**Background**

A rental firm supplies reception robots to stations, trade fairs and offices, for days or weeks at a time. Each is a wheeled figure with two arms and a touch screen for a head. It greets visitors, answers questions and leads them to a place. Units go in and out of vans, are hit by trolleys and leaned on, and are looked after by local staff.

**Goals**

- Screen of at least 10 inches, its middle 1.0 to 1.25 m above the floor.
- The head turns 40° each way and leans 20° back and 5° forward. It stays put under a 10 N press anywhere on the glass.
- The arms point, up to level ahead, and carry nothing. A moving hand pushes with at most 15 N.
- 1 m/s on level floors; turns on the spot within a 1.0 m circle.
- Takes ramps of 1 in 12 and sills of 8 mm, and holds on the ramp without power.
- Runs 8 hours and recharges within 5.
- Battery and single outer covers can be changed with hand tools.

**Constraints**

- 100 a year; a middle-priced product.
- At most 600 mm wide and 850 mm long with arms lowered; at most 55 kg.
- Does not tip when a visitor leans on the screen's top edge with 60 N.
- Should stand a push of a fifth of its weight from any side, as IEC 60950-1 asks of office equipment.
- Survives 100 N outward at a wrist, and 17 N m about the neck from a pull at the head's edge.
- Stops before a downward step, and when its foot touches someone.
- An emergency stop that needs no software; afterwards staff can push the robot away.
- Parks itself at the firm's docks. These have two level sprung strips, 105 and 130 mm above the floor, on a nose 80 mm long.
- Dry indoor use, 5 to 35 °C.

## Design

## Leaning visitors set the foot

The hardest load is a lean, not a drive. With the screen's top edge at 1,211 mm, 60 N gives 60 × 1.211 = 73 N m backward. The wheels carry 325 + 160 = 485 N, about 49 kg. My opening budget was 43 kg, so mass is a point to watch.

| Choice | Taken | Weighed against | Why that loses |
|---|---|---|---|
| Drive | two wheels amidships, four castors | driven pair 100 mm from the rear end | at the same 738 mm length the front corner sweeps 666 mm: a 1.33 m circle |
| Wheel mounting | sprung, 14 mm up and down | rigid | at the foot of a 1 in 12 ramp the wheels would hang 171 × 299 / 470 / 12 = 9 mm clear |
| Tilt drive | self-locking worm motor | the pan's planetary motor | 0.6 × 2.5 × 0.95 = 1.4 N m; the head's weight alone asks about 1.8 |
| Arm overload | slipping clutch | hard stops | 100 N at the finger tips would put 47 N m on the stop |
| Jacket | vacuum forming | injection moulding | large steel tools do not pay at 100 a year |

Each drive wheel slides on two 10 mm rods under two springs of 1 N/mm, pressed in by 20 mm. That is 40 N, plus about 40 N of wheel unit: 80 N on the floor. Grip is 160 × 0.6 = 96 N, against 485 / 12 = 40 N on the ramp.

Sprung wheels do not hold the body upright, so only the castors' 325 N counts. Trailing inward, the rear castors touch 251 mm behind the axle, and their load is centred about 11 mm behind it: 325 × 0.240 = 78 N m. This is why the foot has an 80 mm tail at the rear. Without that tail the lever is about 171 mm, and 56 N m loses to 73.

## A foot that sees and feels

A lidar looks ahead and sideways through the gap between 203 and 237 mm. A depth camera inside the hem watches the floor to 0.75 m ahead. From 1.2 m/s the stop takes 0.15 × 1.2 + 1.2² / (2 × 1.85) = 0.57 m. Where the camera sees no floor, and in reverse, speed stays at 0.3 m/s, and down a ramp at 0.2; four downward sensors then cover the corners.

Foam bumpers with contact strips ring the foot, 65 mm deep ahead and behind and 12 mm at the sides. They open a wired quick-stop line. The stop button breaks the motor relay and the brake relay directly. A second button lifts the brakes while it is held.

## Head and arms that give way

| Axis | Needs | Has |
|---|---|---|
| Wheel | 40 × 0.0825 / 2 = 1.7 N m | 5 N m rated, 4 N m spring brake |
| Pan | 10 N at the glass edge: 1.5 N m | 0.6 × 5 × 0.95 = 2.85 N m |
| Tilt | about 1.8, plus 10 × 0.221 = 2.2 N m | 1.8 × 2.5 × 0.95 = 4.3 N m; clutch 7 N m |
| Shoulder | about 0.9 N m | 1.8 × 3 × 0.95 = 5.1 N m; clutch 3.2 N m |

A lean overcomes the tilt clutch and carries the head to a steel stop, which spares the worm. The pan turns on two thin 35 × 47 × 7 bearings, 35 mm between centres. The lean puts up to 60 × 0.42 / 0.035 = 720 N on the upper one, of 4.9 kN. Past its range the pan meets posts at 75 mm radius, which take 17 / 0.075 = 227 N.

The shoulder shafts run in 12 × 28 × 8 bearings, 32 mm between centres. At a wrist 356 mm down, 100 N makes 35.6 / 0.032 = 1.1 kN, of 2.4 kN static. Encoders sit on the output side of every clutch, so a slip loses no position.

## Flat plates inside, formed shells outside

Two decks, four slotted posts and a shoulder plate make the frame. At this volume most hidden pieces are cut from sheet or bar.

| Pieces | Material | Process, and what it asks |
|---|---|---|
| Base plate, castor bridges | mild steel S235 | laser, bridges bent; powder coated |
| Decks, brackets, tray, neck plate, head frame | aluminium 5052-H32 | laser, bent at radii near the thickness or more |
| Posts | aluminium 6063-T6 | profile, sawn and tapped |
| Wheel carriers; bearing housings | aluminium 6061-T6 | milled; turned, both seats in one chucking |
| Guide rods, tilt shaft | stainless 303 | turned; rods ground |
| Shoulder shafts | 42CrMo4 | turned, keyway milled |
| Gears and pinions | brass, acetal for the pan; pinions steel | turned, hobbed |
| Jacket, shoulder cover, head shells, arm shells | ABS | vacuum formed; drafted sides, large corners |
| Skirts, belt | ABS sheet | laser, bent hot |
| Hands, ears, neck cover, buckle | resin | printed, painted |
| Blocks and bosses in the shells | PA12 | powder printed |

Bought: hub motors with brakes, castors, gear motors, bearings, wheel driver, computers, display, sensors and battery. Dry indoor use asks for no seals at the covers' 0.6 mm seams, and the bearings are sealed; two fans in the rear hatch move air.

## Power, dock and cables

The battery holds 25.6 V × 20 Ah = 512 Wh, which lasts 8 hours at a mean of 64 W. Two brass strips on the rear door meet the dock. Their faces lie 52.5 mm inside the bumper's line, within reach of the 80 mm nose. Diodes keep them dead to the touch.

Base cables rise through grommets beside the battery and, except for the wheel motors' own, are tied to the tray ahead of their plugs. Head cables pass the neck's 26 mm bore, with a slack loop at the tilt shaft. The door's leads end in one plug.

## Built upward, serviced from the foot

Castors, rods and wheels go on the base plate; then come the lidar deck, torso, shoulder units and neck. Panels are hung, each with its own length of belt, and the shoulder cover is lowered over the neck before the head goes on. Arms and hatch follow. Skirts, battery and door go on last, so the door comes off first, and then the battery slides out or a skirt is unscrewed.

## Check against the brief

| Target | Verdict |
|---|---|
| Screen | met: 12.1 inch, middle at 1,088 to 1,144 mm over the tilt range |
| Head angles | met: 45° each way, 25° back, 10° forward |
| 10 N press | met with the motors on: tilt 4.0 N m at the top edge, against 4.3 and the clutch's 7; pan 1.5 against 2.85 |
| Arms to level | met: 100° |
| Hand push, 15 N | (3.2 + 0.9) / 0.393 = 10.4 N; clutch friction to be tested |
| 1 m/s; 1.0 m circle | met: 1.2 m/s where the lidar sees nobody within 2 m, so a visitor who is led must follow behind; with anyone beside it or in a crowd it keeps to 0.3 m/s. 908 mm with the arms lowered |
| Ramp, and holding on it | met: 40 N asked, and at the ramp's foot, with the wheels 9 mm down, grip is still (160 − 4 × 9) × 0.6 = 74 N; the brakes hold 4 N m a wheel, against 1.7 asked. Speed there is held to 0.7 m/s |
| 8 mm sill | missed at a crawl: the front castors ask about 156 N, against 96 N of grip. A run-up of 0.4 m/s is to be tested, but in reverse and near people it has only 0.3. Larger castor wheels and firmer wheel springs must be worked out, against the castors' load |
| 8 hours; 5 hour charge | to be tested. The run time has no margin for cells that fade, so a larger pack must be worked out; charging is estimated at 3.5 hours |
| Battery change | met: door, its plug and the battery's, two drawer screws, then the straps' four nuts |
| Single covers | missed. Door, hatch and the head's back come off alone. A skirt needs the door off first, and its bumper's and sonars' leads untied and unplugged behind the hatch. The jacket's panels each carry their own length of belt, as a belt round them all would have to be peeled off first, but they still need arms, head and shoulder cover off. They must be screwed on from outside, and the side ones must slip out from under the shoulder pad and a raised arm; the skirts' leads get a plug in the foot, and the arm shells, now bonded to their plates, get screws. To the buyer: may the shoulder cover, and the neck covers screwed down beneath it, still need arms and head off? |
| Width, length | met: about 542 mm over the thumbs, 738 mm |
| 55 kg | about 49 kg, to be weighed |
| 60 N lean | sideways missed: 73 N m asked, and it tips at 62 × 1.089 = 68. Forward, the rear castors lift at 325 × 0.182 = 59, so they do not hold a lean from behind either. Backward to be tested: at 49 kg it has 78 N m against 74, since the head tips back first and lifts the edge to 1,237 mm. At 43 kg the castors keep 262 N and 63 N m, and the front ones would lift: weigh the first unit and ballast if light |
| A fifth of its weight | missed: 97 N is asked. Sideways at the ears a castor lifts at 325 × 0.168 / 1.089 = 50 N, and it tips at an estimated 62 N. Pushed backward, castors lift at 78 / 1.089 = 72 N, and forward, at 325 × 0.182 / 1.089 = 54 N. At the head's top the castors would need 97 × 1.265 / 325 = 0.378 m of lever, over half of 600 mm. With the wheels' load it is still 97 × 1.265 / 485 = 0.253 m, and the drive wheels, now 205 mm out, can go to 255 at most within that width. So besides a wider and longer foot and a head up to 80 mm lower, the wheel suspension must help hold the body upright; work out all three, with reserve for the lean above, against ramp travel and the 1.0 m circle |
| 100 N at a wrist | bearings hold; arm bond and shoulder plate to be tested |
| 17 N m at the neck | stops hold: even at a post's tip, 227 × 20 / 6 = 760 N pulls on its M5 screw, of about 8 kN; the head frame's thin web to be tested |
| Step and foot contact | stopping distances fit the sensors' range; to be tested. From 1.2 m/s it runs on 0.4 m after a touch, past 65 mm of foam. So it slows to 0.3 m/s, and down a ramp to 0.2, once the lidar sees anything off its map within 2 m. Slowing takes 0.15 + 0.9 / 1.85 = 0.64 s and 0.55 m, while someone who walks up at 1.6 m/s comes 1.02 m nearer: 1.57 m in all, and 1.48 m down a ramp. Anyone who steps out from a corner closer than that can still be hit faster than the foam allows, so a lower speed past blind corners on the map must be worked out. The sides miss: a turn at 0.1 m/s takes 5 + 6 = 11 mm, and 12 mm of foam gives about 12 × 45 / 65 = 8. They must be deeper, within the 600 mm |
| Emergency stop, pushing away | stop met; pushing away missed with a flat battery, when the brakes cannot be lifted: they need a hand lever or a reserve supply |
| Dock | strips at 105 and 130 mm; to be tested |
| 5 to 35 °C | to be tested |
| Vans and trolleys | not shown: shaking in a van and a trolley's blow to the foot must be tested |
| Cost | not costed |

## Too easily tipped to hire out

None of these changes is in the model yet. Foot, suspension, castors, head height, side bumpers, brake release, battery size and the covers hold up its release.

design.py (build123d, millimetres) builds the pieces and their assembly, and ends with product, the parts list, where each made piece names the folder of its shop programs. Its other words: bodies: what moves as one, the first standing still; joins: how the copies of a body hold; joints: a tree, each at 0 in the pose drawn; holds_by: the pair that keeps a setting, or hand, or load; stops: copies that meet at the end of a range; couples: gears, screws, belts and cables; rolls: how it runs on the floor; springs: their two ends; cables: drawn only; order: each copy with the way it comes from, and how far; show: about six seconds of the product at work; along: threaded on before the wire is fixed; yearly: how many are made in a year; spec: the ratings, loads, sizes and flows of such a product; drives: what moves each axis; tools: tool points with their payload. Part 1 of 5:

FILE: design.py
"""Reception robot: a wheeled body in a white jacket, two swinging arms and a screen head that pans and tilts."""
import functools
import math

from build123d import *


def sin(angle):
    return math.sin(math.radians(angle))


def cos(angle):
    return math.cos(math.radians(angle))


def tan(angle):
    return math.tan(math.radians(angle))


def four(x, y, at=(0, 0)):
    return [(at[0] + i * x, at[1] + j * y) for j in (-1, 1) for i in (-1, 1)]


def ring_of(diameter, count, start=0):
    return [(diameter / 2 * cos(start + 360 * k / count), diameter / 2 * sin(start + 360 * k / count)) for k in range(count)]


def aft(points):
    """The rear ones move back with the tail of the base."""
    return [(x, y + TAIL * (y > 0)) for x, y in points]


# ---------------------------------------------------------------- sizes of the outside
WALL = 3  # formed ABS shells
SEAM = 0.6  # gap between two shells
TAPE = 0.1  # bond line under the trim
HEM_Z, BELT_Z0, BELT_Z1, SEAM_Z, TOP_Z = 237, 302, 347, 808, 895
CORNER = 66
WAIST_X, WAIST_Y = 248, 274  # half sizes at the belt
TAPER, TUCK = 16, 6  # each side draws in up to the shoulder seam, and down to the hem
CHEST_X, CHEST_Y = WAIST_X - TAPER, WAIST_Y - TAPER
LEAN = math.degrees(math.atan(TAPER / (SEAM_Z - BELT_Z1)))
TUCK_ANGLE = math.degrees(math.atan(TUCK / (BELT_Z0 - HEM_Z)))
JACKET = [(HEM_Z, WAIST_X - TUCK, WAIST_Y - TUCK), (BELT_Z0, WAIST_X, WAIST_Y), (BELT_Z1, WAIST_X, WAIST_Y), (SEAM_Z, CHEST_X, CHEST_Y)]
PANEL_SEAM_Y = WAIST_Y - 62  # upright seams between the side panels and the front and rear ones
NOTCH_X, NOTCH_H, NOTCH_R = 36, 44, 90  # cusp in the hem
SHOULDER_ROLL_X, SHOULDER_ROLL_Y, SHOULDER_CORNER, SHOULDER_DRAFT = 66, 116, 44, 4
DISH_R, DISH_DEPTH, NECK_HOLE = 118, 4, 199
SCOOP_Y, SCOOP_Z, SCOOP_LEAN = -205, 869, 15  # middle of the chest window
SCOOP_X, SCOOP_H, SCOOP_UP, SCOOP_FLARE = 60, 46, 28, 40
WINDOW_W, WINDOW_H, WINDOW_T = 80, 21, 1.5
LENS_HOLE, LENS_PITCH = 14, 25  # behind the window
BELT_T, BUCKLE_W, BUCKLE_H, BUCKLE_T = 3, 102, 50, 7
SASH_T, SASH_W = 2, 33  # width measured level
SASH_TOP_X, SASH_LOW_X, SASH_OVER_X = -119, 187, -173  # its middle at the seam, at the belt and over the shoulder
SONAR_D, SONAR_Z, PANEL_HOLE = 26, 474, 22.3  # IEC 60947-5-1 hole, for sonars, buttons and the door's socket
REAR_SONAR_Z, SIDE_SONAR_Y, TAIL_SONAR_X, LOW_SONAR_Z = 380, 112, 150, 120
HATCH_W, HATCH_H, HATCH_Z, HATCH_LAP = 300, 270, 545, 24
HATCH_SCREWS = [(x * (HATCH_W / 2 - 10), y * (HATCH_H / 2 - 45)) for x in (-1, 1) for y in (-1, 1)]
FAN, FAN_T, FAN_PITCH, FANS = 60, 15, 50, [(-70, 65), (70, 65)]
FAN_SCREWS = [p for at in FANS for p in four(FAN_PITCH / 2, FAN_PITCH / 2, at)]
STOP_X, STOP_Z = -90, 715
BUTTONS = [(STOP_X, 0), (-STOP_X, 0)]  # stop and brake release
SKIRT_X, SKIRT_Y, SKIRT_R, SKIRT_T = 238, WAIST_Y - 10, 62, 4
SKIRT_Z0, SKIRT_Z1 = 20, 203
TAIL = 80  # the base runs on behind the jacket, so that the rear castors stand against a visitor who leans on the screen
SKIRT_REAR = SKIRT_Y + TAIL
GROOVE_X, LEG_R = 12, 28  # groove between the two legs of the base
GROOVE_TAB = 40
SLIT_ARC, SLIT_H, SLIT_Z = 32, 5, 156
EDGE_T, EDGE_SIDE, EDGE_R = 65, 12, 70  # foam bumpers all round the foot: their depth ahead and behind, at the sides, and their corners
EDGE_H, EDGE_ROLL, EDGE_Z, EDGE_LEAD, EDGE_HOLE = 36, 10, 40, -145, 6
DOCK_GAP, DOCK_W, DOCK_T, DOCK_SCREWS = 76, 200, 2.5, four(88, 45, (0, 117))  # rear panel and battery door
CONTACT_L, CONTACT_H, CONTACT_T, CONTACT_PITCH, CONTACT_Z = 90, 10, 10, 60, (105, 130)  # the dock's nose reaches them over the bumper
CONTACT_BUSH_D, CONTACT_BUSH_L, CONTACT_FLANGE_D, CONTACT_FLANGE = 7, DOCK_T + 0.1, 11, 1.5
ROCKER_AT, SOCKET_AT, BEAM_AT, DOOR_LEAD_AT = (-36, 78), (36, 78), (0, 152), (0, EDGE_Z + 6)

HEAD_W, HEAD_H, HEAD_R, HEAD_Z = 354, 302, 78, 1114
FACE_Y, HEAD_SEAM_Y = -110, -86
HEAD_BACK_Y, HEAD_DRAFT, HEAD_BACK_R = 85, 9, 48
RIM_WALL, RIM_ROLL, RIM_DRAFT, FACE_RIM, FACE_T = 4.5, 6, 3, 8, 2
GLASS_W, GLASS_H, GLASS_R, GLASS_Z, BEZEL = 300, 204, 10, 1109, 3
LCD_W, LCD_H, LCD_T = 280, 182, 14
CAMERA_X, CAMERA_Z, CAMERA_HOLE = 23, 1237, 17
EAR_D, EAR_H, EAR_Y, EAR_Z = 102, 9, -24, 1089
SPEAKER_W, SPEAKER_DEPTH, SPEAKER_FLANGE, SPEAKER_SCREWS = 52, 32, 2, four(21, 21)  # one behind each ear
SOUND_HOLE, SPEAKER_SEAT, GRILLE_SLOT, GRILLE_PITCH = 46, 9, 3, 5.5
BEACON_D, BEACON_H, BEACON_Y = 50, 18, -18
MIC_Y, MIC_PITCH = -72, 35
NECK_W, NECK_D, NECK_R, NECK_WALL = 176, 136, 60, 2.5
NECK_FOOT_D, NECK_FLARE_H = 195, 22
KNUCKLE_W, KNUCKLE_D, KNUCKLE_TOP, KNUCKLE_GAP = 180, 160, 55, 3  # the top of the neck, round about the tilt axis
TILT_Z, TILT_DOWN, TILT_UP, PAN_RANGE = 990, 10, 25, 45

SHOULDER_Z, ARM_BACK, ARM_FORWARD = 828, 15, 100  # ranges
ARM_GAP, ARM_PLATE_T, ARM_WALL = 8, 4, 2.5
ARM_R, WRIST_R, ARM_L = 40, 37, 356
ARM_H, WRIST_H, ARM_ROLL, ARM_SLOPE = 21, 12, 24, 20
HAND_L, HAND_W, HAND_T, THUMB_L, THUMB_D = 82, 62, 10, 34, 12
PAD_R, PAD_L, PAD_WALL, PAD_GAP = 45, 45, 3, 3
BEACON_BOARD_D, BEACON_SEAT = 38, 4

# ---------------------------------------------------------------- sizes of the chassis
BASE_Z, BASE_T, BASE_GAP = 26, 4, 2
BASE_TOP = BASE_Z + BASE_T
DECK_T, LIDAR_Y, LIDAR_HOLES = 3, -140, 43
DECK_Z, DECK_GAP = SKIRT_Z1 - DECK_T, 0.3  # the lidar deck lies inside the skirts and backs their top edges
WHEEL_D, WHEEL_W, WHEEL_X, BRAKE_D, BRAKE_T = 165, 45, 205, 100, 18
AXLE_D, AXLE_FLATS, WHEEL_DROP, WHEEL_RISE = 16, 12, 14, 14  # the foot and the crest of a 6 degree ramp take 12
ROD_D, ROD_X, ROD_Y, SPIGOT_D, SPIGOT_L = 10, 148, 40, 8, 2.5
CARRIER_T, CARRIER_L, CARRIER_H, CARRIER_Z = 25, 108, 60, 77
CAP_W, CAP_L, CAP_T, CAP_SCREW_Y, CAP_GAP = 20, 50, 10, 17, 0.5
BUSH_D, BUSH_L, BUSH_FLANGE = 12, 15, 1
SLEEVE_D, SLEEVE_FLANGE_D, SLEEVE_FLANGE = 13.5, 20, 2
SLEEVE_L = CARRIER_Z - BUSH_FLANGE - WHEEL_DROP - BASE_TOP
SPRING_D, SPRING_WIRE, SPRING_COILS, SPRING_FREE = 18, 1.6, 15, 80  # 1 N/mm, 20 N as fitted: the drive wheels carry 160 N and the castors 325
SPRING_Z = CARRIER_Z + CARRIER_H + BUSH_FLANGE
SPRING_L = DECK_Z - SLEEVE_FLANGE - SPRING_Z
CASTOR_D, CASTOR_W, CASTOR_H, CASTOR_TRAIL, CASTOR_PLATE, CASTOR_HOLES = 75, 25, 100, 24, 60, (24, 19)
# Only the castors' 325 N hold the body upright. Trailing inward they stand 251 behind and 171 ahead of the axle: 78 N m against the 73 of a visitor who leans on
# the screen, and 59 against the 51 of a full stop down a ramp. From 49 N sideways at the ears it leans 2 degrees, until the far wheel hangs on its stop, and so bears 62 N.
CASTOR_X, CASTOR_Y, CASTOR_WELL, WELL_MOUTH = 168, 195, 128, 45
CASTORS_AT, BRIDGES_AT = aft(four(CASTOR_X, CASTOR_Y)), aft([(0, -CASTOR_Y), (0, CASTOR_Y)])
BRIDGE_T, BRIDGE_LEG_X, BRIDGE_X, BRIDGE_W, BRIDGE_HOLES = 6, 99, CASTOR_X + 33, CASTOR_PLATE, (79, 18)
BRIDGE_WINDOW, WING_WINDOW, REAR_BRIDGE_Y = (120, 24, 10), 30, BRIDGES_AT[1][1]
BATTERY, BATTERY_PAD, BATTERY_PLUG_Z = (140, 244.4, 122.4), 2, 95  # foam of 3, as squeezed
DRAWER_Z, DRAWER_ENDS, DRAWER_SIDE = BASE_TOP + BRIDGE_T, (-162, REAR_BRIDGE_Y + BRIDGE_W / 2), 22
DRAWER_HOLES, DRAWER_STOP = [(-25, REAR_BRIDGE_Y + 21), (25, REAR_BRIDGE_Y + 21)], (0, -157)
RUNNER_W, RUNNER_L, RUNNER_X, RUNNER_HOLE_Y, RUNNER_SINK = 20, CASTOR_Y + REAR_BRIDGE_Y - BRIDGE_W - 2, 55, 160, 10
STRAP_T, STRAP_W, STRAP_X, STRAP_HOLE_Y, STRAP_Y = 1.5, 25, 40, 138, 147
SPACER_AF, SPACER_L, SPACER_STUD, THREAD_DEPTH = 12, 100, 12, 16
SPACERS, RODS = aft(four(205, 103)), four(ROD_X, ROD_Y)
TAIL_SPACERS = [(side * 90, REAR_BRIDGE_Y + 37) for side in (-1, 1)]  # under the lidar deck's open end, beside the battery's way out
BLOCK_W, BLOCK_D, BLOCK_H, BLOCK_T, BLOCK_HOLE, PEG_L = 24, 20, 20, 4, 13, 8  # bonded inside the shells
SKIRT_BLOCKS, PANEL_BLOCKS = ([88], [125]), ([120], [48, 170])  # along the front and along the side
RIB_T, RIB_DEPTH, RIB_END, RIB_RUN = 3, 36, 12, 90  # upright, beside each block of a side panel
CLIFF_PITCH, CLIFF_T, CLIFF_H, CLIFF_FOOT = 22, 4, 6, 24
CLIFF_OUT, CLIFF_DROP, CLIFF_DIP, CLIFF_TOE = 25, 35, 45, 30  # a cliff sensor's lens, from a corner's centre and under its deck; its beam, down and outward
CLIFF_ARC, CLIFF_WINDOW = 10, 20  # for the beam, in a rear corner
WAY_D, SIDE_WAY_X, REAR_WAY_X, REAR_WAY_Y = 25, 116, 105, 195  # cable holes in both decks, beside the battery's way out
CABLE_WAYS, DOOR_WAY = [(-SIDE_WAY_X, 0), (SIDE_WAY_X, 0), (-REAR_WAY_X, REAR_WAY_Y)], (REAR_WAY_X, REAR_WAY_Y)
LINER_X, LINER_Y, LINER_H, LINER_T = 136, (-85, 225), 45, 2

# ---------------------------------------------------------------- sizes of the torso frame
TORSO_Z = SKIRT_Z1 + SPACER_L
POST, POST_L, POSTS = 20, 435, aft(four(180, 103))  # 20 x 20 profile with 6 slots
SHELF_Z, PLATE_T = TORSO_Z + DECK_T + POST_L, 5  # shoulder plate
SHELF_TOP = SHELF_Z + PLATE_T
DRIVER, DRIVER_Y, DRIVER_PITCH = (150, 97, 31), -10, (70, 30)
DRIVER_HOLES = four(*DRIVER_PITCH, (0, DRIVER_Y))
SHEET_T = 2  # bent aluminium brackets
TRAY_W, TRAY_H, TRAY_Z, TRAY_LIP, TRAY_WING = 380, 260, 545, 40, 26
BUNDLES = {"power": (80, -1, 3), "sensors": (20, -1, 5), "safety": (-40, -1, 4), "axes": (80, 1, 4), "head": (-20, 1, 4)}  # place on the lower or upper wing, cables abreast
BUNDLE, TIE_W, TIE_T, TIE_Y = (22, 16.5), 3.6, 1.2, TRAY_H / 2 + 16
TRAY_SCREWS = four(POSTS[3][0], 90)
BOARD_T, STANDOFF_L = 1.6, 10
POWER_BOARD, POWER_AT = (150, 100), (92, -65)
AXIS_BOARD, AXIS_AT = (130, 80), (80, 65)
POWER_PLUGS = {"battery": (-52, -41), "socket": (-28, -41), "switch": (-12, -41), "dock": (4, -41), "wheels": (-52, 41), "stop": (-30, 41), "axes": (-2, 41),
               "brake 1": (28, -43), "brake 2": (39, -43), "release": (50, -43),
               **{name: (66, 30 - 12 * k) for k, name in enumerate(("head", "navigator", "router", "amplifier", "fan 1", "fan 2"))}}
AXIS_PLUGS = {"supply": (-57, -2), "wheels": (31, -20), "navigator": (44, -20), "battery": (57, -19), "beam": (46, -34), "sonar 5": (-54, 25), "sonar 6": (-54, 18),
              **{f"edge {n}": (9 * n - 66, -24) for n in range(1, 4)}, **{name: at for n in range(1, 5) for name, at in (
    (f"motor {n}", (24 * n - 62, 33)), (f"encoder {n}", (57, 30 - 10 * n)), (f"sonar {n}", (11.5 * n - 57.5, -34)), (f"cliff {n}", (11.5 * n - 11.5, -34)))}}
NAVIGATOR, NAVIGATOR_AT = (120, 100, 40), (-90, 60)
ROUTER, ROUTER_AT = (80, 60, 24), (-112, -70)
AMPLIFIER, AMPLIFIER_AT = (60, 50, 14), (-22, -70)
UNIT_EAR, UNIT_EAR_T = 9, 2
DEPTH_CAMERA, DEPTH_PITCH, DEPTH_GAP, DEPTH_FOOT = (90, 25, 25), 45, 5, [(-18, -224), (18, -224)]
FLOOR_LENS, FLOOR_DIP, FLOOR_FOOT = (0, -215, 252), 30, [(-18, -232), (18, -232)]  # the second depth camera, inside the hem

# ---------------------------------------------------------------- sizes of the gear trains
MODULE, FACE, BACKLASH = 1, 8, 0.08
PINION_Z, CLUTCH_Z, TILT_GEAR_Z, PAN_PINION_Z, PAN_GEAR_Z = 20, 60, 50, 18, 90  # teeth
PINION_HUB, PINION_OFF, MOTOR_SHAFT_L = 7, 5, 20  # hub length, its distance from a worm motor's face, and the motors' shafts
SHOULDER_CENTRES, TILT_CENTRES, PAN_CENTRES = (MODULE * z / 2 for z in (PINION_Z + CLUTCH_Z, PINION_Z + TILT_GEAR_Z, PAN_PINION_Z + PAN_GEAR_Z))
WORM_SHAFT, WORM_FLAT, WORM_HOLES, WORM_TORQUE, WORM_RPM = 8, 7, four(24, 15, (-11, 0)), 1.8, 30
PLANET_D, PLANET_BOSS = 28, 16
PLANET_SHAFT, PLANET_FLAT, PLANET_HOLES, PLANET_TORQUE, PLANET_RPM = 6, 5.5, ring_of(22, 4, 45), 0.6, 60
SHAFT_D, SEAT, SLIP, TIGHT = 12, 0.01, 0.03, 0.02  # bearing seats are k5, hubs slide on, dowels are pressed
KEY_W, KEY_L, KEY_SUNK, KEY_REACH = 4, 16, 2.5, 7.8  # DIN 6885
MAGNET_D, MAGNET_T, MAGNET_SUNK, ENCODER_PITCH = 6, 3, 2.5, 34  # magnetised across

# Shoulder: z runs outward along the axis, from the bracket's outer face.
BRACKET_T, BRACKET_SPAN, BRACKET_FOOT, BRACKET_HOLES = 5, (-50, 92), 40, [(125, -40), (125, 80)]
SHOULDER_BEARING, HOUSING_D, HOUSING_L, HOUSING_LIP, HOUSING_PILOT, HOUSING_PCD = (12, 28, 8), 42, 46, 2, 26, 35
BEARING_GAP = 24  # 100 N at the finger tips put 1.5 kN on a bearing, of 2.4
CLIP_Z = HOUSING_LIP + 2 * SHOULDER_BEARING[2] + BEARING_GAP
COLLAR_D, COLLAR_Z, FRICTION_T, PRESSURE_T, DISC_FITTED, SHAFT_END = 24, -11, 1, 3, 1.0, -34
DISC_T, NUT_H, TAKE_UP = 0.7, 6, 1.5  # the flat runs on past a pressure ring, which follows the linings' wear
CLUTCH_BACK = COLLAR_Z - 2 * FRICTION_T - FACE
ARM_Z, HUB_L, HUB_D, HUB_BOSS, HUB_FLANGE, HUB_PCD, HUB_HOLE, PLUG_HOLE = 87, 39, 40, 22, 5, 31, 28, 12
SHAFT_TOP, ARM_KEY_Z, ARM_MIDDLE = 68, 58, 45
MOUNT_D, MOUNT_L = 9, 6  # the magnet's brass mount
SENSOR_Z = SHAFT_END - MOUNT_L
SENSOR_FOOT = [(-12, -52), (12, -52)]

# Pan and tilt.
NECK_PLATE_Z = SHELF_TOP + SPACER_L
NECK_PLATE_TOP = NECK_PLATE_Z + PLATE_T
NECK_SPACERS, COVER_POSTS = four(85, 60), four(112, 86)
STUD_HOLE, STUD_FLANGE, STUD_NECK, STUD_BALL = 12, 2, 6, 7.5  # ball studs of the shoulder cover, and their grommets
COVER_POST_Z = NECK_PLATE_TOP + 2 * STUD_FLANGE
PAN_BEARING, PAN_BODY_D, PAN_DEPTH, PAN_LIP, PAN_FLANGE_D, PAN_FLANGE, PAN_PCD = (35, 47, 7), 60, 41, 3, 78, 4, 69
PAN_SPACER_L = PAN_DEPTH + PAN_FLANGE - PAN_LIP - 2 * PAN_BEARING[2]
PAN_BORE, PAN_SHOULDER_D, PAN_TOP_D, PAN_TOP_T, PAN_TOP_PCD = 26, 38, 68, 8, 56
READER_PCD, RING_T, RING_DROP, CLIP_DROP = 53.5, 4, 8, 1  # encoder ring and circlip, under the housing
TURNTABLE_Z, TURNTABLE_T, TURNTABLE = 877, 4, (146, 194)
PAN_GEAR_TOP = TURNTABLE_Z - PAN_TOP_T
PAN_STOP_R, PAN_STOP_ANGLE, NECK_TABS = 75, 59, four(62, 86)  # the stops meet 3 degrees past the range
STOP_POST_D, STOP_POST_L, BUFFER_D, BUFFER_L = 12, 20, 16, 14
CHEEK_X, CHEEK_T, CHEEK_SCREW_Y, CHEEK_TAB = 48, 8, 19, 18
CHEEK_FOOT = TURNTABLE_Z + TURNTABLE_T - TILT_Z
TILT_BEARING, TILT_BARREL_D, TILT_FLATS = (12, 24, 6), 20, 12
TILT_PIN_D, TILT_PIN_L, TILT_PIN_X, TILT_STOP_R, OVERRUN = 6, 45, -36, 28, 4  # the stops meet so many degrees past the range
TILT_RING_X = CHEEK_X + CHEEK_T + 0.5
TILT_GEAR_X = TILT_RING_X + PRESSURE_T + FRICTION_T
TILT_DISC_X = TILT_GEAR_X + FACE + FRICTION_T + PRESSURE_T
HEAD_POST, HEAD_POST_TOP, HEAD_POST_PITCH, POST_SCREW_Z = (25, 15), 1118, 13, (1080, 1108)

# Inside the head.
FLOOR_Y = FACE_Y + RIM_WALL
FRAME_Y, FRAME_Z, FRAME_X, FRAME_LEG_X = -90, (1062, 1200), 166, 44
VESA, RIM_BOSSES, PILLARS = four(100, 50, (0, 1122)), four(157, 55, (0, 1130)), four(75, 45, (0, 1123))  # VESA 200 x 100
BOSS_D, BOSS_L, INSERT_D, INSERT_L, PILLAR_AF = 16, FRAME_Y - FLOOR_Y, 5, 8, 8
COMPUTER, COMPUTER_Z = (72, 68, 22), 1164
CHIN_L, CHIN_LAP = 51, 12
HOLDER, CAMERA_PITCH = (90, 26, 12), 28


# ---------------------------------------------------------------- helpers
UP = (Align.CENTER, Align.CENTER, Align.MIN)
DOWN = (Align.CENTER, Align.CENTER, Align.MAX)
PITCH = {3: 0.5, 4: 0.7, 5: 0.8, 6: 1}  # ISO coarse threads
CLEAR = {3: 3.4, 4: 4.5, 5: 5.5, 6: 6.6}  # ISO 273 clearance holes
CLINCH = {3: (4.2, 6.3, 1.5), 4: (5.4, 7.9, 2), 5: (6.4, 8.7, 2)}  # self-clinching nuts: hole, body, height


def circles(points, diameter):
    """Round holes in the open sketch."""
    with Locations(*points):
        Circle(diameter / 2, mode=Mode.SUBTRACT)


def window(x, y, radius=15):
    """A window in the open sketch, from x[0] to x[1] and y[0] to y[1], and its like on the left."""
    with Locations(*[(side * sum(x) / 2, sum(y) / 2) for side in ((-1, 1) if sum(x) else (1,))]):
        RectangleRounded(x[1] - x[0], y[1] - y[0], radius, mode=Mode.SUBTRACT)


def bores(plane, points, diameter, depth):
    """Holes into the open part, from the plane against its normal."""
    with Locations(*[plane.location * Pos(*p, 1) for p in points]):
        Cylinder(diameter / 2, depth + 1, align=DOWN, mode=Mode.SUBTRACT)


def tapped(plane, points, size, depth):
    """Blind threads, with their core holes three pitches deeper."""
    bores(plane, points, size, depth)
    bores(plane, points, size - PITCH[size], depth + 3 * PITCH[size])


def turned(points):
    """An outline of (radius, z), revolved about z."""
    with BuildPart() as part:
        with BuildSketch(Plane.XZ):
            Polygon(*points, align=None)
        revolve(axis=Axis.Z)
    return part.part


def tube(outside, inside, length):
    with BuildPart() as part:
        with BuildSketch():
            Circle(outside / 2)
            Circle(inside / 2, mode=Mode.SUBTRACT)
        extrude(amount=length)
    return part.part


def bent_section(points, t, radius):
    """A strip of thickness t along a centre line, with that inside radius at each corner."""
    line = [Vector(*p) for p in points]
    ways = [(b - a).normalized() for a, b in zip(line, line[1:])]
    flanks = []
    for side in (1, -1):
        left = [Vector(-w.Y, w.X) * side * t / 2 for w in ways]
        at, edges = line[0] + left[0], []
        for k in range(1, len(line) - 1):
            a, b = ways[k - 1], ways[k]
            back = (radius + t / 2) * tan(a.get_angle(b) / 2)
            start, end = line[k] - a * back + left[k - 1], line[k] + b * back + left[k]
            edges += [Edge.make_line(at, start), Edge.make_tangent_arc(start, a, end)]
            at = end
        flanks.append((line[0] + left[0], line[-1] + left[-1], [*edges, Edge.make_line(at, line[-1] + left[-1])]))
    (a0, a1, one), (b0, b1, other) = flanks
    face = Face(Wire([*one, Edge.make_line(a1, b1), *other, Edge.make_line(b0, a0)]))
    return face if face.normal_at().Z > 0 else -face


def facing(y, z=0):
    """A plane that looks forward: x to the right, y up."""
    return Plane((0, y, z), (1, 0, 0), (0, -1, 0))


def jacket_plane(turn, z):
    """The jacket's flat outside at that height: front 0, right 90, rear 180, left 270."""
    out = (WAIST_Y if turn % 180 == 0 else WAIST_X) - (z - BELT_Z1) * tan(LEAN)
    return Plane(Rot(0, 0, turn) * Plane((0, -out, z), (1, 0, 0), (0, -cos(LEAN), sin(LEAN))).location)


SCOOP = Plane((0, SCOOP_Y, SCOOP_Z), (1, 0, 0), (0, -cos(SCOOP_LEAN), sin(SCOOP_LEAN)))
HATCH = jacket_plane(180, HATCH_Z)
HEM = Plane((0, TUCK - WAIST_Y, HEM_Z), (1, 0, 0), (0, -cos(TUCK_ANGLE), -sin(TUCK_ANGLE)))
ARM_FACE = jacket_plane(90, SHOULDER_Z).offset(ARM_GAP)  # inner face of the right arm, square to its axis
CROWN = Plane((0, HEAD_SEAM_Y, HEAD_Z + HEAD_H / 2), (1, 0, 0), (0, sin(HEAD_DRAFT), cos(HEAD_DRAFT)))  # top of the head
CHIN = Plane((0, 0, TILT_Z), (1, 0, 0), (0, sin(HEAD_DRAFT), -cos(HEAD_DRAFT))).offset((TILT_Z - HEAD_Z + HEAD_H / 2) * cos(HEAD_DRAFT) + HEAD_SEAM_Y * sin(HEAD_DRAFT))  # its underside, y forward
EAR = Plane((HEAD_W / 2 - (EAR_Y - HEAD_SEAM_Y) * tan(HEAD_DRAFT), EAR_Y, EAR_Z), (0, 0, 1), (cos(HEAD_DRAFT), sin(HEAD_DRAFT), 0))
EARS = [EAR, Plane(Pos(0, 0, EAR_Z) * Rot(0, 180, 0) * Pos(0, 0, -EAR_Z) * EAR.location)]
NECK_OPENING = (KNUCKLE_W + 2 * KNUCKLE_GAP, KNUCKLE_D + 2 * KNUCKLE_GAP, NECK_R + KNUCKLE_GAP)  # width, length and radius: the gap stays the same as the head tilts
NOTCH_RUN, NOTCH_DEPTH = 90, 40  # in the shell it runs out at the front
VENT_L, HEAD_VENTS = 110, [(0, 1140 + 11 * k) for k in range(4)]


# ---------------------------------------------------------------- outer bodies; an inset gives the room inside
def jacket_body(inset=0, rows=JACKET):
    with BuildPart() as body:
        for z, x, y in rows:
            with BuildSketch(Plane.XY.offset(z)):
                RectangleRounded(2 * (x - inset), 2 * (y - inset), CORNER - inset)
        loft(ruled=True)
    return Solid(Shell([Face(face.outer_wire()) if face.is_planar else face for face in body.faces()])).fix()  # its flats as true planes


@functools.cache
def dome_body(inset=0):
    with BuildPart() as body:
        for k in range(9):
            angle = SHOULDER_DRAFT + (90 - SHOULDER_DRAFT) * k / 8
            rise = (sin(angle) - sin(SHOULDER_DRAFT)) / (1 - sin(SHOULDER_DRAFT))
            roll = 1 - cos(angle) / cos(SHOULDER_DRAFT)
            wall = inset * (1 - roll)
            with BuildSketch(Plane.XY.offset(SEAM_Z + (TOP_Z - SEAM_Z - inset) * rise)):
                RectangleRounded(2 * (CHEST_X - SHOULDER_ROLL_X * roll - wall), 2 * (CHEST_Y - SHOULDER_ROLL_Y * roll - wall), CORNER - (CORNER - SHOULDER_CORNER) * roll - wall)
        loft()
    return body.part


@functools.cache
def shoulder_body(inset=0):
    with BuildPart() as body:
        add(dome_body(inset))
        for depth, flare in ((-inset, 0.6 * inset), (50, SCOOP_FLARE + 1.2 * inset)):  # scoop for the chest window
            with BuildSketch(SCOOP.offset(depth)):
                with Locations((0, SCOOP_UP)):
                    Ellipse(SCOOP_X + flare, SCOOP_H + (inset if depth < 50 else inset + 4))
        loft(mode=Mode.SUBTRACT)
        with Locations((0, 0, TOP_Z - inset - DISH_DEPTH)):  # dish round the neck
            Cone(NECK_HOLE / 2, 2 * DISH_R - NECK_HOLE / 2, 2 * DISH_DEPTH, align=UP, mode=Mode.SUBTRACT)
    return body.part


def rim_body(inset=0):
    with BuildPart() as body:
        with BuildSketch(facing(HEAD_SEAM_Y, HEAD_Z)):
            RectangleRounded(HEAD_W - 2 * inset, HEAD_H - 2 * inset, HEAD_R - inset)
        extrude(amount=HEAD_SEAM_Y - FACE_Y - inset, taper=RIM_DRAFT)
        fillet(body.faces().sort_by(Axis.Y)[0].edges(), RIM_ROLL - inset)
    return body.part


def head_body(inset=0):
    with BuildPart() as body:
        with BuildSketch(facing(HEAD_SEAM_Y, HEAD_Z).reverse()):
            RectangleRounded(HEAD_W - 2 * inset, HEAD_H - 2 * inset, HEAD_R - inset)
        extrude(amount=HEAD_BACK_Y - HEAD_SEAM_Y - inset, taper=HEAD_DRAFT)
        fillet(body.faces().sort_by(Axis.Y)[-1].edges(), HEAD_BACK_R - inset)
    return body.part


def neck_body(inset=0):
    foot = TOP_Z - DISH_DEPTH
    with BuildPart() as body:
        for k in range(6):  # round foot that flares into the oval neck
            blend = 1 - sin(20 + 14 * k)
            blend /= 1 - sin(20)
            rise = (cos(20) - cos(20 + 14 * k)) / cos(20)
            width, depth = (size + (NECK_FOOT_D - size) * blend - 2 * inset * (1 + blend) for size in (NECK_W, NECK_D))
            with BuildSketch(Plane.XY.offset(foot + NECK_FLARE_H * rise - inset * blend)):
                RectangleRounded(width, depth, depth / 2 - (NECK_D / 2 - NECK_R) * (1 - blend) - 0.2 * blend)
        loft()
        extrude(body.faces().sort_by(Axis.Z)[0], amount=foot - inset - TURNTABLE_Z - TURNTABLE_T)
        extrude(body.faces().sort_by(Axis.Z)[-1], amount=TILT_Z - foot - NECK_FLARE_H)
        with BuildSketch(Plane.XY.offset(TILT_Z)):  # knuckle about the tilt axis
            RectangleRounded(KNUCKLE_W - 2 * inset, KNUCKLE_D - 2 * inset, NECK_R - inset)
            split(bisect_by=Plane.XZ, keep=Keep.BOTTOM)
        revolve(axis=Axis((0, 0, TILT_Z), (1, 0, 0)))
    return body.part


def arm_outline(inset=0):
    """Shoulder round the origin, wrist at -y."""
    top, low = ARM_R - inset, WRIST_R - inset
    slope = math.degrees(math.asin((ARM_R - WRIST_R) / ARM_L))
    with BuildSketch() as outline:
        with BuildLine():
            a, b = (top * cos(slope), -top * sin(slope)), (low * cos(slope), -ARM_L - low * sin(slope))
            ThreePointArc(a, (0, top), (-a[0], a[1]))
            Line((-a[0], a[1]), (-b[0], b[1]))
            ThreePointArc((-b[0], b[1]), (0, -ARM_L - low), b)
            Line(b, a)
        make_face()
    return outline.face()


def arm_body(inset=0):
    with BuildPart() as body:
        for k in range(7):
            angle = ARM_SLOPE + (90 - ARM_SLOPE) * k / 6
            rise, roll = (sin(angle) - sin(ARM_SLOPE)) / (1 - sin(ARM_SLOPE)), 1 - cos(angle) / cos(ARM_SLOPE)
            with BuildSketch(Location((0, 0, (ARM_H - inset) * rise), (math.degrees(math.atan((ARM_H - WRIST_H) * rise / ARM_L)), 0, 0))):
                add(arm_outline(ARM_ROLL * roll + inset * (1 - roll)))
        loft()
    return body.part


# ---------------------------------------------------------------- jacket, shoulders and base covers
@functools.cache
def jacket_shell():
    with BuildPart() as shell:
        add(jacket_body())
        add(jacket_body(WALL), mode=Mode.SUBTRACT)
        split(bisect_by=Plane.XY.offset(SEAM_Z - SEAM), keep=Keep.BOTTOM)
    return shell.part


def hem_notch():
    """The cusp, standing on the hem's edge."""
    with BuildSketch() as notch:
        with BuildLine():
            RadiusArc((NOTCH_X, 0), (2, NOTCH_H - 4), NOTCH_R)
            RadiusArc((2, NOTCH_H - 4), (-2, NOTCH_H - 4), -2.2)
            RadiusArc((-2, NOTCH_H - 4), (-NOTCH_X, 0), NOTCH_R)
            Polyline((-NOTCH_X, 0), (-NOTCH_X, -8), (NOTCH_X, -8), (NOTCH_X, 0))
        make_face()
    return notch.face()


def make_front_panel():
    with BuildPart() as panel:
        add(jacket_shell())
        split(bisect_by=facing(-PANEL_SEAM_Y))
        with BuildSketch(facing(-WAIST_Y, HEM_Z)):
            add(hem_notch())
        extrude(amount=-20, mode=Mode.SUBTRACT)
        bores(jacket_plane(0, SONAR_Z), [(0, 0)], PANEL_HOLE, 2 * WALL)
    return panel.part


def make_rear_panel():
    with BuildPart() as panel:
        add(jacket_shell())
        split(bisect_by=facing(PANEL_SEAM_Y), keep=Keep.BOTTOM)
        with BuildSketch(facing(WAIST_Y, HATCH_Z)):
            RectangleRounded(HATCH_W - 2 * HATCH_LAP, HATCH_H - 2 * HATCH_LAP, 15)
        extrude(amount=30, mode=Mode.SUBTRACT)
        bores(HATCH, HATCH_SCREWS, CLEAR[4], 2 * WALL)
        bores(jacket_plane(180, REAR_SONAR_Z), [(0, 0)], PANEL_HOLE, 2 * WALL)
        bores(jacket_plane(180, STOP_Z), BUTTONS, PANEL_HOLE, 2 * WALL)
    return panel.part


def make_side_panel():
    with BuildPart() as panel:
        add(jacket_shell())
        Box(2 * WAIST_X, 2 * (PANEL_SEAM_Y - SEAM), 2 * SEAM_Z, align=(Align.MIN, Align.CENTER, Align.CENTER), mode=Mode.INTERSECT)
    return panel.part


def make_side_rib():
    """Bonded on edge inside a side panel: x inward, y up."""
    low, high = TORSO_Z + DECK_T + 2, SHELF_Z - PEG_L - 3
    lean = (high - BELT_Z1) * tan(LEAN)
    with BuildPart() as rib:
        with BuildSketch():
            Polygon((0, low), (RIB_END, low), (RIB_DEPTH + lean / 2, low + RIB_RUN), (RIB_DEPTH + lean / 2, high - RIB_RUN), (RIB_END + lean, high), (lean, high), (0, BELT_Z1), align=None)
        extrude(amount=RIB_T)
    return rib.part


def make_shoulder_cover():
    with BuildPart() as cover:
        add(shoulder_body())
        add(shoulder_body(WALL), mode=Mode.SUBTRACT)
        bores(Plane.XY.offset(TOP_Z), [(0, 0)], NECK_HOLE, 20)
        bores(SCOOP, [(k * LENS_PITCH, 0) for k in (-1, 0, 1)], LENS_HOLE, 2 * WALL)
        for turn in (0, 180):
            bores(Plane(Rot(0, 0, turn) * ARM_FACE.location), [(0, 0)], HUB_HOLE, 30)
    return cover.part


def make_chest_window():
    """Black acrylic of the grade that passes infrared, in which the depth camera sees."""
    with BuildPart() as window:
        with BuildSketch():
            SlotOverall(WINDOW_W, WINDOW_H)
        extrude(amount=WINDOW_T)
    return window.part


def make_hem_inlay():
    """Dark plate behind the cusp in the hem."""
    with BuildPart() as inlay:
        with BuildSketch():
            RectangleRounded(2 * NOTCH_X + 24, NOTCH_H + 10, 3, align=(Align.CENTER, Align.MIN))
        extrude(amount=SASH_T)
    return inlay.part


def make_hatch():
    with BuildPart() as hatch:
        with BuildSketch():
            RectangleRounded(HATCH_W, HATCH_H, 22)
            circles(HATCH_SCREWS + FAN_SCREWS, CLEAR[4])
            for x, y in FANS:
                for row, length in zip(range(-2, 3), (32, 50, 54, 50, 32)):
                    with Locations((x, y + 10 * row)):
                        SlotOverall(length, 6, mode=Mode.SUBTRACT)
        extrude(amount=WALL)
    return hatch.part


BELT_X, BELT_Y = WAIST_X + TAPE + BELT_T / 2, WAIST_Y + TAPE + BELT_T / 2  # the belt's centre line; each panel carries its own length


def make_front_belt():
    """From the buckle round the corner to the upright seam; the left one is the same, turned over."""
    with BuildPart() as belt:
        with BuildSketch():
            add(bent_section([(BUCKLE_W / 2 + SEAM, -BELT_Y), (BELT_X, -BELT_Y), (BELT_X, 0)], BELT_T, CORNER + TAPE))
        extrude(amount=(BELT_Z1 - BELT_Z0) / 2, both=True)
        split(bisect_by=facing(-PANEL_SEAM_Y))
    return belt.part


def make_side_belt():
    with BuildPart() as belt:
        Box(BELT_T, 2 * (PANEL_SEAM_Y - SEAM), BELT_Z1 - BELT_Z0)
    return belt.part


def make_rear_belt():
    """Across the back, from one upright seam to the other."""
    with BuildPart() as belt:
        with BuildSketch():
            add(bent_section([(BELT_X, 0), (BELT_X, BELT_Y), (-BELT_X, BELT_Y), (-BELT_X, 0)], BELT_T, CORNER + TAPE))
        extrude(amount=(BELT_Z1 - BELT_Z0) / 2, both=True)
        split(bisect_by=facing(PANEL_SEAM_Y), keep=Keep.BOTTOM)
    return belt.part


def make_buckle():
    with BuildPart() as buckle:
        with BuildSketch():
            RectangleRounded(BUCKLE_W, BUCKLE_H, 5)
        extrude(amount=BUCKLE_T)
        fillet(buckle.faces().sort_by(Axis.Z)[-1].edges(), 4)
        with BuildSketch():
            RectangleRounded(BUCKLE_W - 20, BUCKLE_H - 20, 5)
        extrude(amount=BUCKLE_T - WALL, mode=Mode.SUBTRACT)
    return buckle.part


SASH_L = (SEAM_Z - BELT_Z1) / cos(LEAN)  # up the front panel


def make_chest_sash():
    """Lies on the front panel, from the belt (y = 0) up to the seam; its tip follows the corner."""
    flat = WAIST_X - CORNER
    corner = Plane((flat, 0, -CORNER), (cos(LEAN), sin(LEAN), 0), (sin(LEAN), -cos(LEAN), 0))
    with BuildPart() as sash:
        with BuildSketch(corner):
            reach = (CORNER + TAPE + SASH_T / 2) * tan(15)
            add(bent_section([(-2 * flat, CORNER + TAPE + SASH_T / 2), (reach, CORNER + TAPE + SASH_T / 2), (reach + 30 * cos(30), CORNER + TAPE + SASH_T / 2 - 30 * sin(30))], SASH_T, CORNER + TAPE))
        extrude(amount=SASH_L + 20, both=True)
        tip = SASH_LOW_X + SASH_W / 2 - flat
        for z in (-10, 10):  # its edges stand square to the strip, round the corner too
            with BuildSketch(Plane.XY.offset(z)):
                Polygon((SASH_LOW_X - SASH_W / 2, SEAM), (flat + tip * (1 + z / CORNER), SEAM), (flat - 4, SEAM + (tip + 4) * SASH_L / (SASH_LOW_X - SASH_TOP_X)),
                        (SASH_TOP_X + SASH_W / 2, SASH_L - SEAM), (SASH_TOP_X - SASH_W / 2, SASH_L - SEAM), align=None)
        loft(ruled=True, mode=Mode.INTERSECT)
    return sash.part


@functools.cache
def make_shoulder_sash():
    """From the front seam to the top of the shoulder."""
    slope = (SASH_LOW_X - SASH_TOP_X) / (SEAM_Z - BELT_Z1)
    with BuildPart() as sash:
        add(dome_body(-SASH_T - TAPE))
        with BuildSketch(facing(-SEAM / 2)):
            with BuildLine():
                for side in (-SASH_W / 2, SASH_W / 2):
                    Spline((SASH_TOP_X + side + slope, SEAM_Z - 1), (SASH_OVER_X + 0.85 * side, TOP_Z + 5), tangents=((-slope, 1), (0, 1)))
                Line((SASH_TOP_X - SASH_W / 2 + slope, SEAM_Z - 1), (SASH_TOP_X + SASH_W / 2 + slope, SEAM_Z - 1))
                Line((SASH_OVER_X - 0.85 * SASH_W / 2, TOP_Z + 5), (SASH_OVER_X + 0.85 * SASH_W / 2, TOP_Z + 5))
            make_face()
        extrude(amount=WAIST_Y, mode=Mode.INTERSECT)
        add(dome_body(-TAPE), mode=Mode.SUBTRACT)
    return sash.part


def make_rear_sash():
    with BuildPart() as sash:
        add(make_shoulder_sash())
        mirror(about=Plane.XZ, mode=Mode.REPLACE)
    return sash.part


def corner_slot(centre, bearing, arc, height):
    """Cuts a slot round a corner of the open skirt, its middle so many degrees from straight ahead; returns the planes at its ends."""
    ends = [Plane(centre, (0, 0, 1), (sin(bearing + side * arc / 2), -cos(bearing + side * arc / 2), 0)) for side in (-1, 1)]
    with BuildSketch(Plane(centre, ends[0].z_dir, ends[0].y_dir)) as section:
        with Locations((SKIRT_R, 0)):
            Rectangle(4 * SKIRT_T, height)
    revolve(section.sketch, Axis(centre, (0, 0, 1)), arc, mode=Mode.SUBTRACT)
    return ends


CORNERS = aft(four(SKIRT_X - SKIRT_R, SKIRT_Y - SKIRT_R))  # centres of the skirts' corners


def make_right_skirt():
    x, y = SKIRT_X - SKIRT_T / 2, SKIRT_Y - SKIRT_T / 2
    beam_z = DECK_Z - CLIFF_DROP - (SKIRT_R - SKIRT_T / 2 - CLIFF_OUT) * tan(CLIFF_DIP)
    with BuildPart() as skirt:
        with BuildSketch(Plane.XY.offset(SKIRT_Z0)):
            add(bent_section(aft([(GROOVE_X, -y), (x, -y), (x, y), (DOCK_GAP, y)]), SKIRT_T, SKIRT_R - SKIRT_T))
        extrude(amount=SKIRT_Z1 - SKIRT_Z0)
        fillet(skirt.edges().filter_by(Axis.Y).group_by(Axis.X)[0].sort_by(Axis.Z)[-1], LEG_R)
        bores(Plane.YZ.offset(SKIRT_X), [(SIDE_SONAR_Y, LOW_SONAR_Z)], PANEL_HOLE, 2 * SKIRT_T)
        bores(Plane.YZ.offset(SKIRT_X), [(EDGE_LEAD, EDGE_Z)], EDGE_HOLE, 2 * SKIRT_T)
        bores(facing(SKIRT_REAR - SKIRT_T), DOCK_SCREWS[1::2], CLEAR[4], SKIRT_T)
        bores(facing(SKIRT_REAR - SKIRT_T), [(TAIL_SONAR_X, LOW_SONAR_Z)], PANEL_HOLE, SKIRT_T)
        corner_slot((*CORNERS[3], beam_z), 180 - CLIFF_TOE, CLIFF_ARC, CLIFF_WINDOW)
        for end in corner_slot((*CORNERS[1], SLIT_Z), 45, SLIT_ARC, SLIT_H):  # air slit round the front corner
            bores(end.offset(SKIRT_R), [(0, 0)], SLIT_H + 0.4, 2 * SKIRT_T)
    return skirt.part


def make_left_skirt():
    with BuildPart() as skirt:
        add(make_right_skirt())
        mirror(about=Plane.YZ, mode=Mode.REPLACE)
    return skirt.part


def make_groove_plate():
    """Closes the groove between the two skirts and backs their ends; its tab stands in the lidar deck."""
    with BuildPart() as plate:
        with BuildSketch():
            with Locations((0, (BASE_TOP + 1 + DECK_Z) / 2)):
                RectangleRounded(2 * (GROOVE_X + LEG_R + 15), DECK_Z - BASE_TOP - 1, 2)
            with Locations((0, DECK_Z)):
                Rectangle(GROOVE_TAB, 2 * DECK_T - 0.6)
        extrude(amount=SKIRT_T)
    return plate.part


CONTACT_SCREWS = [(side * CONTACT_PITCH / 2, z) for z in CONTACT_Z for side in (-1, 1)]


def make_dock_panel():
    with BuildPart() as panel:
        with BuildSketch():
            with Locations((0, (SKIRT_Z0 + SKIRT_Z1) / 2)):
                RectangleRounded(DOCK_W, SKIRT_Z1 - SKIRT_Z0, 8)
            circles(DOCK_SCREWS, CLEAR[4])
            circles(CONTACT_SCREWS, CONTACT_BUSH_D + 0.3)
            circles([ROCKER_AT], 20)
            circles([SOCKET_AT], 16.2)
            circles([BEAM_AT], 8)
            circles([DOOR_LEAD_AT], EDGE_HOLE)
        extrude(amount=DOCK_T)
    return panel.part


# ---------------------------------------------------------------- head and neck covers
def face_outline(grow=0):
    return RectangleRounded(HEAD_W - 2 * (FACE_RIM - grow), HEAD_H - 2 * (FACE_RIM - grow), HEAD_R - FACE_RIM + grow, mode=Mode.PRIVATE)


CAMERAS = [(side * CAMERA_X, CAMERA_Z - HEAD_Z) for side in (-1, 1)]


def make_head_rim():
    with BuildPart() as rim:
        add(rim_body())
        add(rim_body(RIM_WALL), mode=Mode.SUBTRACT)
        with BuildSketch(facing(FACE_Y, HEAD_Z)):  # seat of the face panel
            add(face_outline())
        extrude(amount=-FACE_T, mode=Mode.SUBTRACT)
        with BuildSketch(facing(FACE_Y, GLASS_Z)):
            RectangleRounded(LCD_W + 6, LCD_H + 6, 7)
        extrude(amount=-2 * RIM_WALL, mode=Mode.SUBTRACT)
        bores(facing(FACE_Y, HEAD_Z), CAMERAS, CAMERA_HOLE, 2 * RIM_WALL)
    return rim.part


def make_face_panel():
    with BuildPart() as panel:
        with BuildSketch():
            add(face_outline(-0.3))
            with Locations((0, GLASS_Z - HEAD_Z)):
                RectangleRounded(GLASS_W + 2 * BEZEL + 1, GLASS_H + 2 * BEZEL + 1, GLASS_R + BEZEL + 0.5, mode=Mode.SUBTRACT)
            circles(CAMERAS, CAMERA_HOLE)
        extrude(amount=FACE_T)
    return panel.part


def make_screen_bezel():
    with BuildPart() as bezel:
        with BuildSketch():
            RectangleRounded(GLASS_W + 2 * BEZEL + 0.5, GLASS_H + 2 * BEZEL + 0.5, GLASS_R + BEZEL + 0.25)
            RectangleRounded(GLASS_W + 0.5, GLASS_H + 0.5, GLASS_R + 0.25, mode=Mode.SUBTRACT)
        extrude(amount=FACE_T + 1)
    return bezel.part


def make_head_shell():
    with BuildPart() as shell:
        add(head_body())
        add(head_body(WALL), mode=Mode.SUBTRACT)
        split(bisect_by=facing(HEAD_SEAM_Y + SEAM / 2), keep=Keep.BOTTOM)
        with BuildSketch(CHIN.offset(1)):  # open to the front, so that the shell comes off rearward
            with Locations((0, NOTCH_RUN / 2)):
                RectangleRounded(NECK_OPENING[0], NECK_OPENING[1] + NOTCH_RUN, NECK_OPENING[2])
        extrude(amount=-NOTCH_DEPTH, mode=Mode.SUBTRACT)
        with BuildSketch(facing(HEAD_BACK_Y)):
            with Locations(*HEAD_VENTS):
                SlotOverall(VENT_L, 5)
            with Locations(*PILLARS):
                Circle(CLEAR[4] / 2)
        extrude(amount=2 * WALL, mode=Mode.SUBTRACT)
        bores(CROWN, [(0, BEACON_Y - HEAD_SEAM_Y)], 20, 2 * WALL)
        bores(CROWN, [((k - 1.5) * MIC_PITCH, MIC_Y - HEAD_SEAM_Y) for k in range(4)], 2, 2 * WALL)
        for ear in EARS:
            bores(ear, [(0, 0)], SOUND_HOLE, 2 * WALL)
    return shell.part


def make_chin_plate():
    """Fills the shell's notch ahead of the neck; its tongue is bonded inside the rim."""
    y, z = HEAD_SEAM_Y, HEAD_Z - HEAD_H / 2
    tip, lap = (y + CHIN_L * cos(HEAD_DRAFT), z + CHIN_L * sin(HEAD_DRAFT)), z + RIM_WALL + CHIN_LAP * tan(RIM_DRAFT)
    with BuildPart() as plate:
        with BuildSketch(Plane.YZ):
            Polygon((y, z), tip, (tip[0], tip[1] + WALL), (y, z + RIM_WALL + WALL), (y - CHIN_LAP, lap + WALL), (y - CHIN_LAP, lap), (y, z + RIM_WALL), align=None)
        extrude(amount=(NECK_OPENING[0] - SEAM) / 2, both=True)
        with BuildSketch(CHIN.offset(1)):
            RectangleRounded(*NECK_OPENING)
        extrude(amount=-NOTCH_DEPTH, mode=Mode.SUBTRACT)
    return plate.part


def make_ear():
    """A cap over a loudspeaker."""
    with BuildPart() as ear:
        Cylinder(EAR_D / 2, EAR_H, align=UP)
        fillet(ear.faces().sort_by(Axis.Z)[-1].edges(), 4)
        Cylinder(EAR_D / 2 - 5, EAR_H - NECK_WALL, align=UP, mode=Mode.SUBTRACT)
        with BuildSketch():
            for row in range(-4, 5):
                with Locations((row * GRILLE_PITCH, 0)):
                    SlotOverall(round(2 * math.sqrt((SPEAKER_W / 2) ** 2 - (row * GRILLE_PITCH) ** 2)), GRILLE_SLOT, rotation=90)
        extrude(amount=EAR_H, mode=Mode.SUBTRACT)
    return ear.part


def make_speaker_seat():
    """Bonded inside the head shell; the loudspeaker is screwed to it from within."""
    with BuildPart() as seat:
        with BuildSketch():
            RectangleRounded(SPEAKER_W + 2, SPEAKER_W + 2, 6)
            circles([(0, 0)], SOUND_HOLE)
            circles(SPEAKER_SCREWS, 2.3)
        extrude(amount=SPEAKER_SEAT)
    return seat.part


def make_beacon_lens():
    """A stepped dome with two ribs."""
    r, seat = BEACON_D / 2, BEACON_BOARD_D / 2 + 0.3
    with BuildPart() as lens:
        with BuildSketch(Plane.XZ):
            with BuildLine():
                Polyline((0, BEACON_H), (0, BEACON_H - 2), (r - 11, BEACON_H - 4), (r - 7.5, BEACON_H - 9), (r - 7.5, BEACON_SEAT), (seat, BEACON_SEAT), (seat, 0), (r - 2, 0), (r - 2, 5))
                ThreePointArc((r - 2, 5), (r, 8), (r - 3.5, 11))
                ThreePointArc((r - 3.5, 11), (r - 5, 14.5), (r - 9, BEACON_H - 2))
                TangentArc((0, BEACON_H), (r - 9, BEACON_H - 2), tangent=(1, 0))
            make_face()
        revolve(axis=Axis.Z)
    return lens.part

def make_neck_cover():
    """Front half; the rear one is the same."""
    with BuildPart() as cover:
        add(neck_body())
        with BuildSketch(Plane.XY.offset(TURNTABLE_Z + TURNTABLE_T)):  # screw tabs, under the shoulder cover
            for x, y in NECK_TABS[:2]:
                SlotCenterPoint((0.9 * x, 0.9 * y), (x, y), 14)
            circles(NECK_TABS[:2], CLEAR[4])
        extrude(amount=WALL)
        add(neck_body(NECK_WALL), mode=Mode.SUBTRACT)
        split(bisect_by=facing(-SEAM / 4))
        split(bisect_by=Plane.XY.offset(TILT_Z + KNUCKLE_TOP), keep=Keep.BOTTOM)  # open, for the head post and its cables
    return cover.part


# ---------------------------------------------------------------- arms: z along the shoulder axis, hanging toward -y
PALM_Y, PALM_W = -ARM_L - WRIST_R - 30, 36  # the plate's tongue in the hand


def make_arm_shell():
    with BuildPart() as shell:
        add(arm_body())
        add(arm_body(ARM_WALL), mode=Mode.SUBTRACT)
        bores(Plane.XY.offset(ARM_H + 1), [(0, 0)], PLUG_HOLE, 8)
    return shell.part


def make_arm_plate():
    with BuildPart() as plate:
        with BuildSketch():
            add(arm_outline())
            with Locations((0, PALM_Y)):
                RectangleRounded(PALM_W, 60, 8, align=(Align.CENTER, Align.MIN))
            circles([(0, 0)], CLEAR[5])
            circles(ring_of(HUB_PCD, 4), CLEAR[4])
        extrude(amount=ARM_PLATE_T)
    return plate.part


def make_right_hand():
    """A flat mitten; the thumb points forward and a little outward."""
    wrist = -ARM_L - WRIST_R
    with BuildPart() as hand:
        with BuildSketch():
            with Locations((0, wrist - HAND_L)):
                RectangleRounded(HAND_W, HAND_L + 50, HAND_W / 2 - 4, align=(Align.CENTER, Align.MIN))
        extrude(amount=HAND_T)
        fillet(hand.faces().sort_by(Axis.Z)[-1].edges(), 5)
        thumb = Plane((8 - HAND_W / 2, wrist + 2, THUMB_D / 2 + 0.5), z_dir=(-4, -6, 1))
        with BuildSketch(Plane(thumb.origin, thumb.x_dir, -thumb.y_dir)):
            SlotCenterPoint((0, THUMB_L / 2), (0, THUMB_L), THUMB_D)
            split(bisect_by=Plane.YZ)
        revolve(axis=Axis(thumb.origin, thumb.z_dir))
        with BuildSketch(Plane.XY.offset(-2)):  # clear of the wrist
            add(arm_outline(-0.3))
        extrude(amount=2 * HAND_T, mode=Mode.SUBTRACT)
        with BuildSketch(Plane.XY.offset(-2)):  # seat on the plate's tongue
            with Locations((0, PALM_Y - 0.3)):
                RectangleRounded(PALM_W + 0.6, 60, 8.3, align=(Align.CENTER, Align.MIN))
        extrude(amount=ARM_PLATE_T + 2, mode=Mode.SUBTRACT)
    return hand.part


def make_left_hand():
    with BuildPart() as hand:
        add(make_right_hand())
        mirror(about=Plane.YZ, mode=Mode.REPLACE)
    return hand.part


def make_shoulder_pad():
    """Fixed drum between the round of the shoulder and the arm."""
    with BuildPart() as pad:
        with Locations(ARM_FACE.offset(-PAD_GAP)):
            Cone(PAD_R, ARM_R + 1, PAD_L, align=DOWN)
            with Locations((0, 0, -PAD_WALL + 0.5)):
                Cone(PAD_R - PAD_WALL, ARM_R + 1 - PAD_WALL + 1, PAD_L, align=DOWN, mode=Mode.SUBTRACT)
            Cylinder(HUB_D / 2 + PAD_GAP, 5, align=DOWN, mode=Mode.SUBTRACT)
        add(dome_body(-TAPE), mode=Mode.SUBTRACT)
        add(jacket_body(-2 * TAPE), mode=Mode.SUBTRACT)
    return pad.part


# ---------------------------------------------------------------- chassis
def around(offsets, x, y):
    """Pairs of places on each of the four walls (front, right, rear, left), their +y pointing inward."""
    return [Rot(0, 0, turn) * Pos(side * offset, -(x if turn % 180 else y)) for turn in (0, 90, 180, 270) for offset in offsets[turn % 180 > 0] for side in (-1, 1)]


def block_holes(places):
    return [tuple((at * Pos(0, BLOCK_HOLE)).position)[:2] for at in places]


TOP_INSET = WALL + (SHELF_TOP - BELT_Z1) * tan(LEAN)
GROOVE_BACK = 2 * SKIRT_T - SKIRT_Y
SKIRT_BLOCKS_AT = [*[Pos(0, TAIL * (at.position.Y > 0)) * at for at in around(SKIRT_BLOCKS, SKIRT_X - SKIRT_T, SKIRT_Y - SKIRT_T)], Pos(0, GROOVE_BACK)]
LOW_BLOCKS_AT = around(PANEL_BLOCKS, WAIST_X - WALL, WAIST_Y - WALL)
TOP_BLOCKS_AT = around(PANEL_BLOCKS, WAIST_X - TOP_INSET, WAIST_Y - TOP_INSET)
# The front cliff sensors hang under the torso deck and look out under the hem; the rear ones hang under the lidar deck. All look over the bumpers, outside the wheels' track.
CLIFFS_AT = [Pos(x, y, DECK_Z if y > 0 else TORSO_Z) * Rot(0, 0, math.copysign(180 - CLIFF_TOE if y > 0 else CLIFF_TOE, x)) for x, y in CORNERS]
CLIFF_SEAT = Plane((0, -CLIFF_OUT, -CLIFF_DROP), (1, 0, 0), (0, -cos(CLIFF_DIP), -sin(CLIFF_DIP))).offset(-CLIFF_H)
CLIFF_END, CLIFF_KNEE = (CLIFF_SEAT.from_local_coords((0, y, -SHEET_T / 2)) for y in (-7, 12))
CLIFF_SEAT_HOLES = [(-CLIFF_PITCH / 2, 0), (CLIFF_PITCH / 2, 0)]
CLIFF_FOOT_HOLES = [(x, CLIFF_KNEE.Y - CLIFF_FOOT + 8) for x, _ in CLIFF_SEAT_HOLES]
CLIFF_DECK_HOLES = [tuple((at * Pos(*hole)).position)[:2] for at in CLIFFS_AT for hole in CLIFF_FOOT_HOLES]
BRIDGE_SCREWS = [p for at in BRIDGES_AT for p in four(*BRIDGE_HOLES, at)]
STRAP_STUDS = four(STRAP_X, STRAP_HOLE_Y)
RUNNER_SCREWS = four(RUNNER_X, RUNNER_HOLE_Y, (0, TAIL / 2))
LIDAR_SCREWS = four(LIDAR_HOLES / 2, LIDAR_HOLES / 2, (0, LIDAR_Y))


def make_base_plate():
    inset = SKIRT_T + BASE_GAP
    with BuildPart() as plate:
        with BuildSketch():
            with Locations((0, TAIL / 2)):
                Rectangle(2 * (SKIRT_X - inset), 2 * (SKIRT_Y - inset) + TAIL)
            with Locations((0, SKIRT_REAR - 0.5)):  # this tongue backs the door and its bumper
                RectangleRounded(2 * DOCK_GAP - 12, 2 * inset, 3, align=(Align.CENTER, Align.MAX))
            with Locations((-WHEEL_X - 20, 0), (WHEEL_X + 20, 0)):
                RectangleRounded(WHEEL_W + 48, WHEEL_D - 13, 10, mode=Mode.SUBTRACT)
            with Locations((-WHEEL_X, 0), (WHEEL_X, 0)):  # the brakes sink into these
                RectangleRounded(WHEEL_W + 2 * BRAKE_T + 7, 0.75 * BRAKE_D, 5, mode=Mode.SUBTRACT)
            circles(CASTORS_AT, CASTOR_WELL)
            with Locations(*[(x + math.copysign(WELL_MOUTH, x), y + math.copysign(WELL_MOUTH, y)) for x, y in CASTORS_AT]):  # the wells run out at the corners
                Rectangle(4 * WELL_MOUTH, 4 * WELL_MOUTH, mode=Mode.SUBTRACT)
            for x, y in (((-42, 42), (-140, 235)), ((70, 127), (-105, 190)), ((150, 217), (90, 165))):
                window(x, y)
            with Locations(*BRIDGES_AT):
                RectangleRounded(*BRIDGE_WINDOW, mode=Mode.SUBTRACT)
            circles(four(ROD_X, CAP_SCREW_Y), 12)  # for the key, to change a wheel from below
            circles(RODS, SPIGOT_D)
            circles(SPACERS + TAIL_SPACERS + BRIDGE_SCREWS, CLEAR[6])
            circles([DRAWER_STOP], CLEAR[5])
            circles(block_holes(SKIRT_BLOCKS_AT), CLEAR[4])
            circles(RUNNER_SCREWS, 4)
        extrude(amount=BASE_T)
    return plate.part
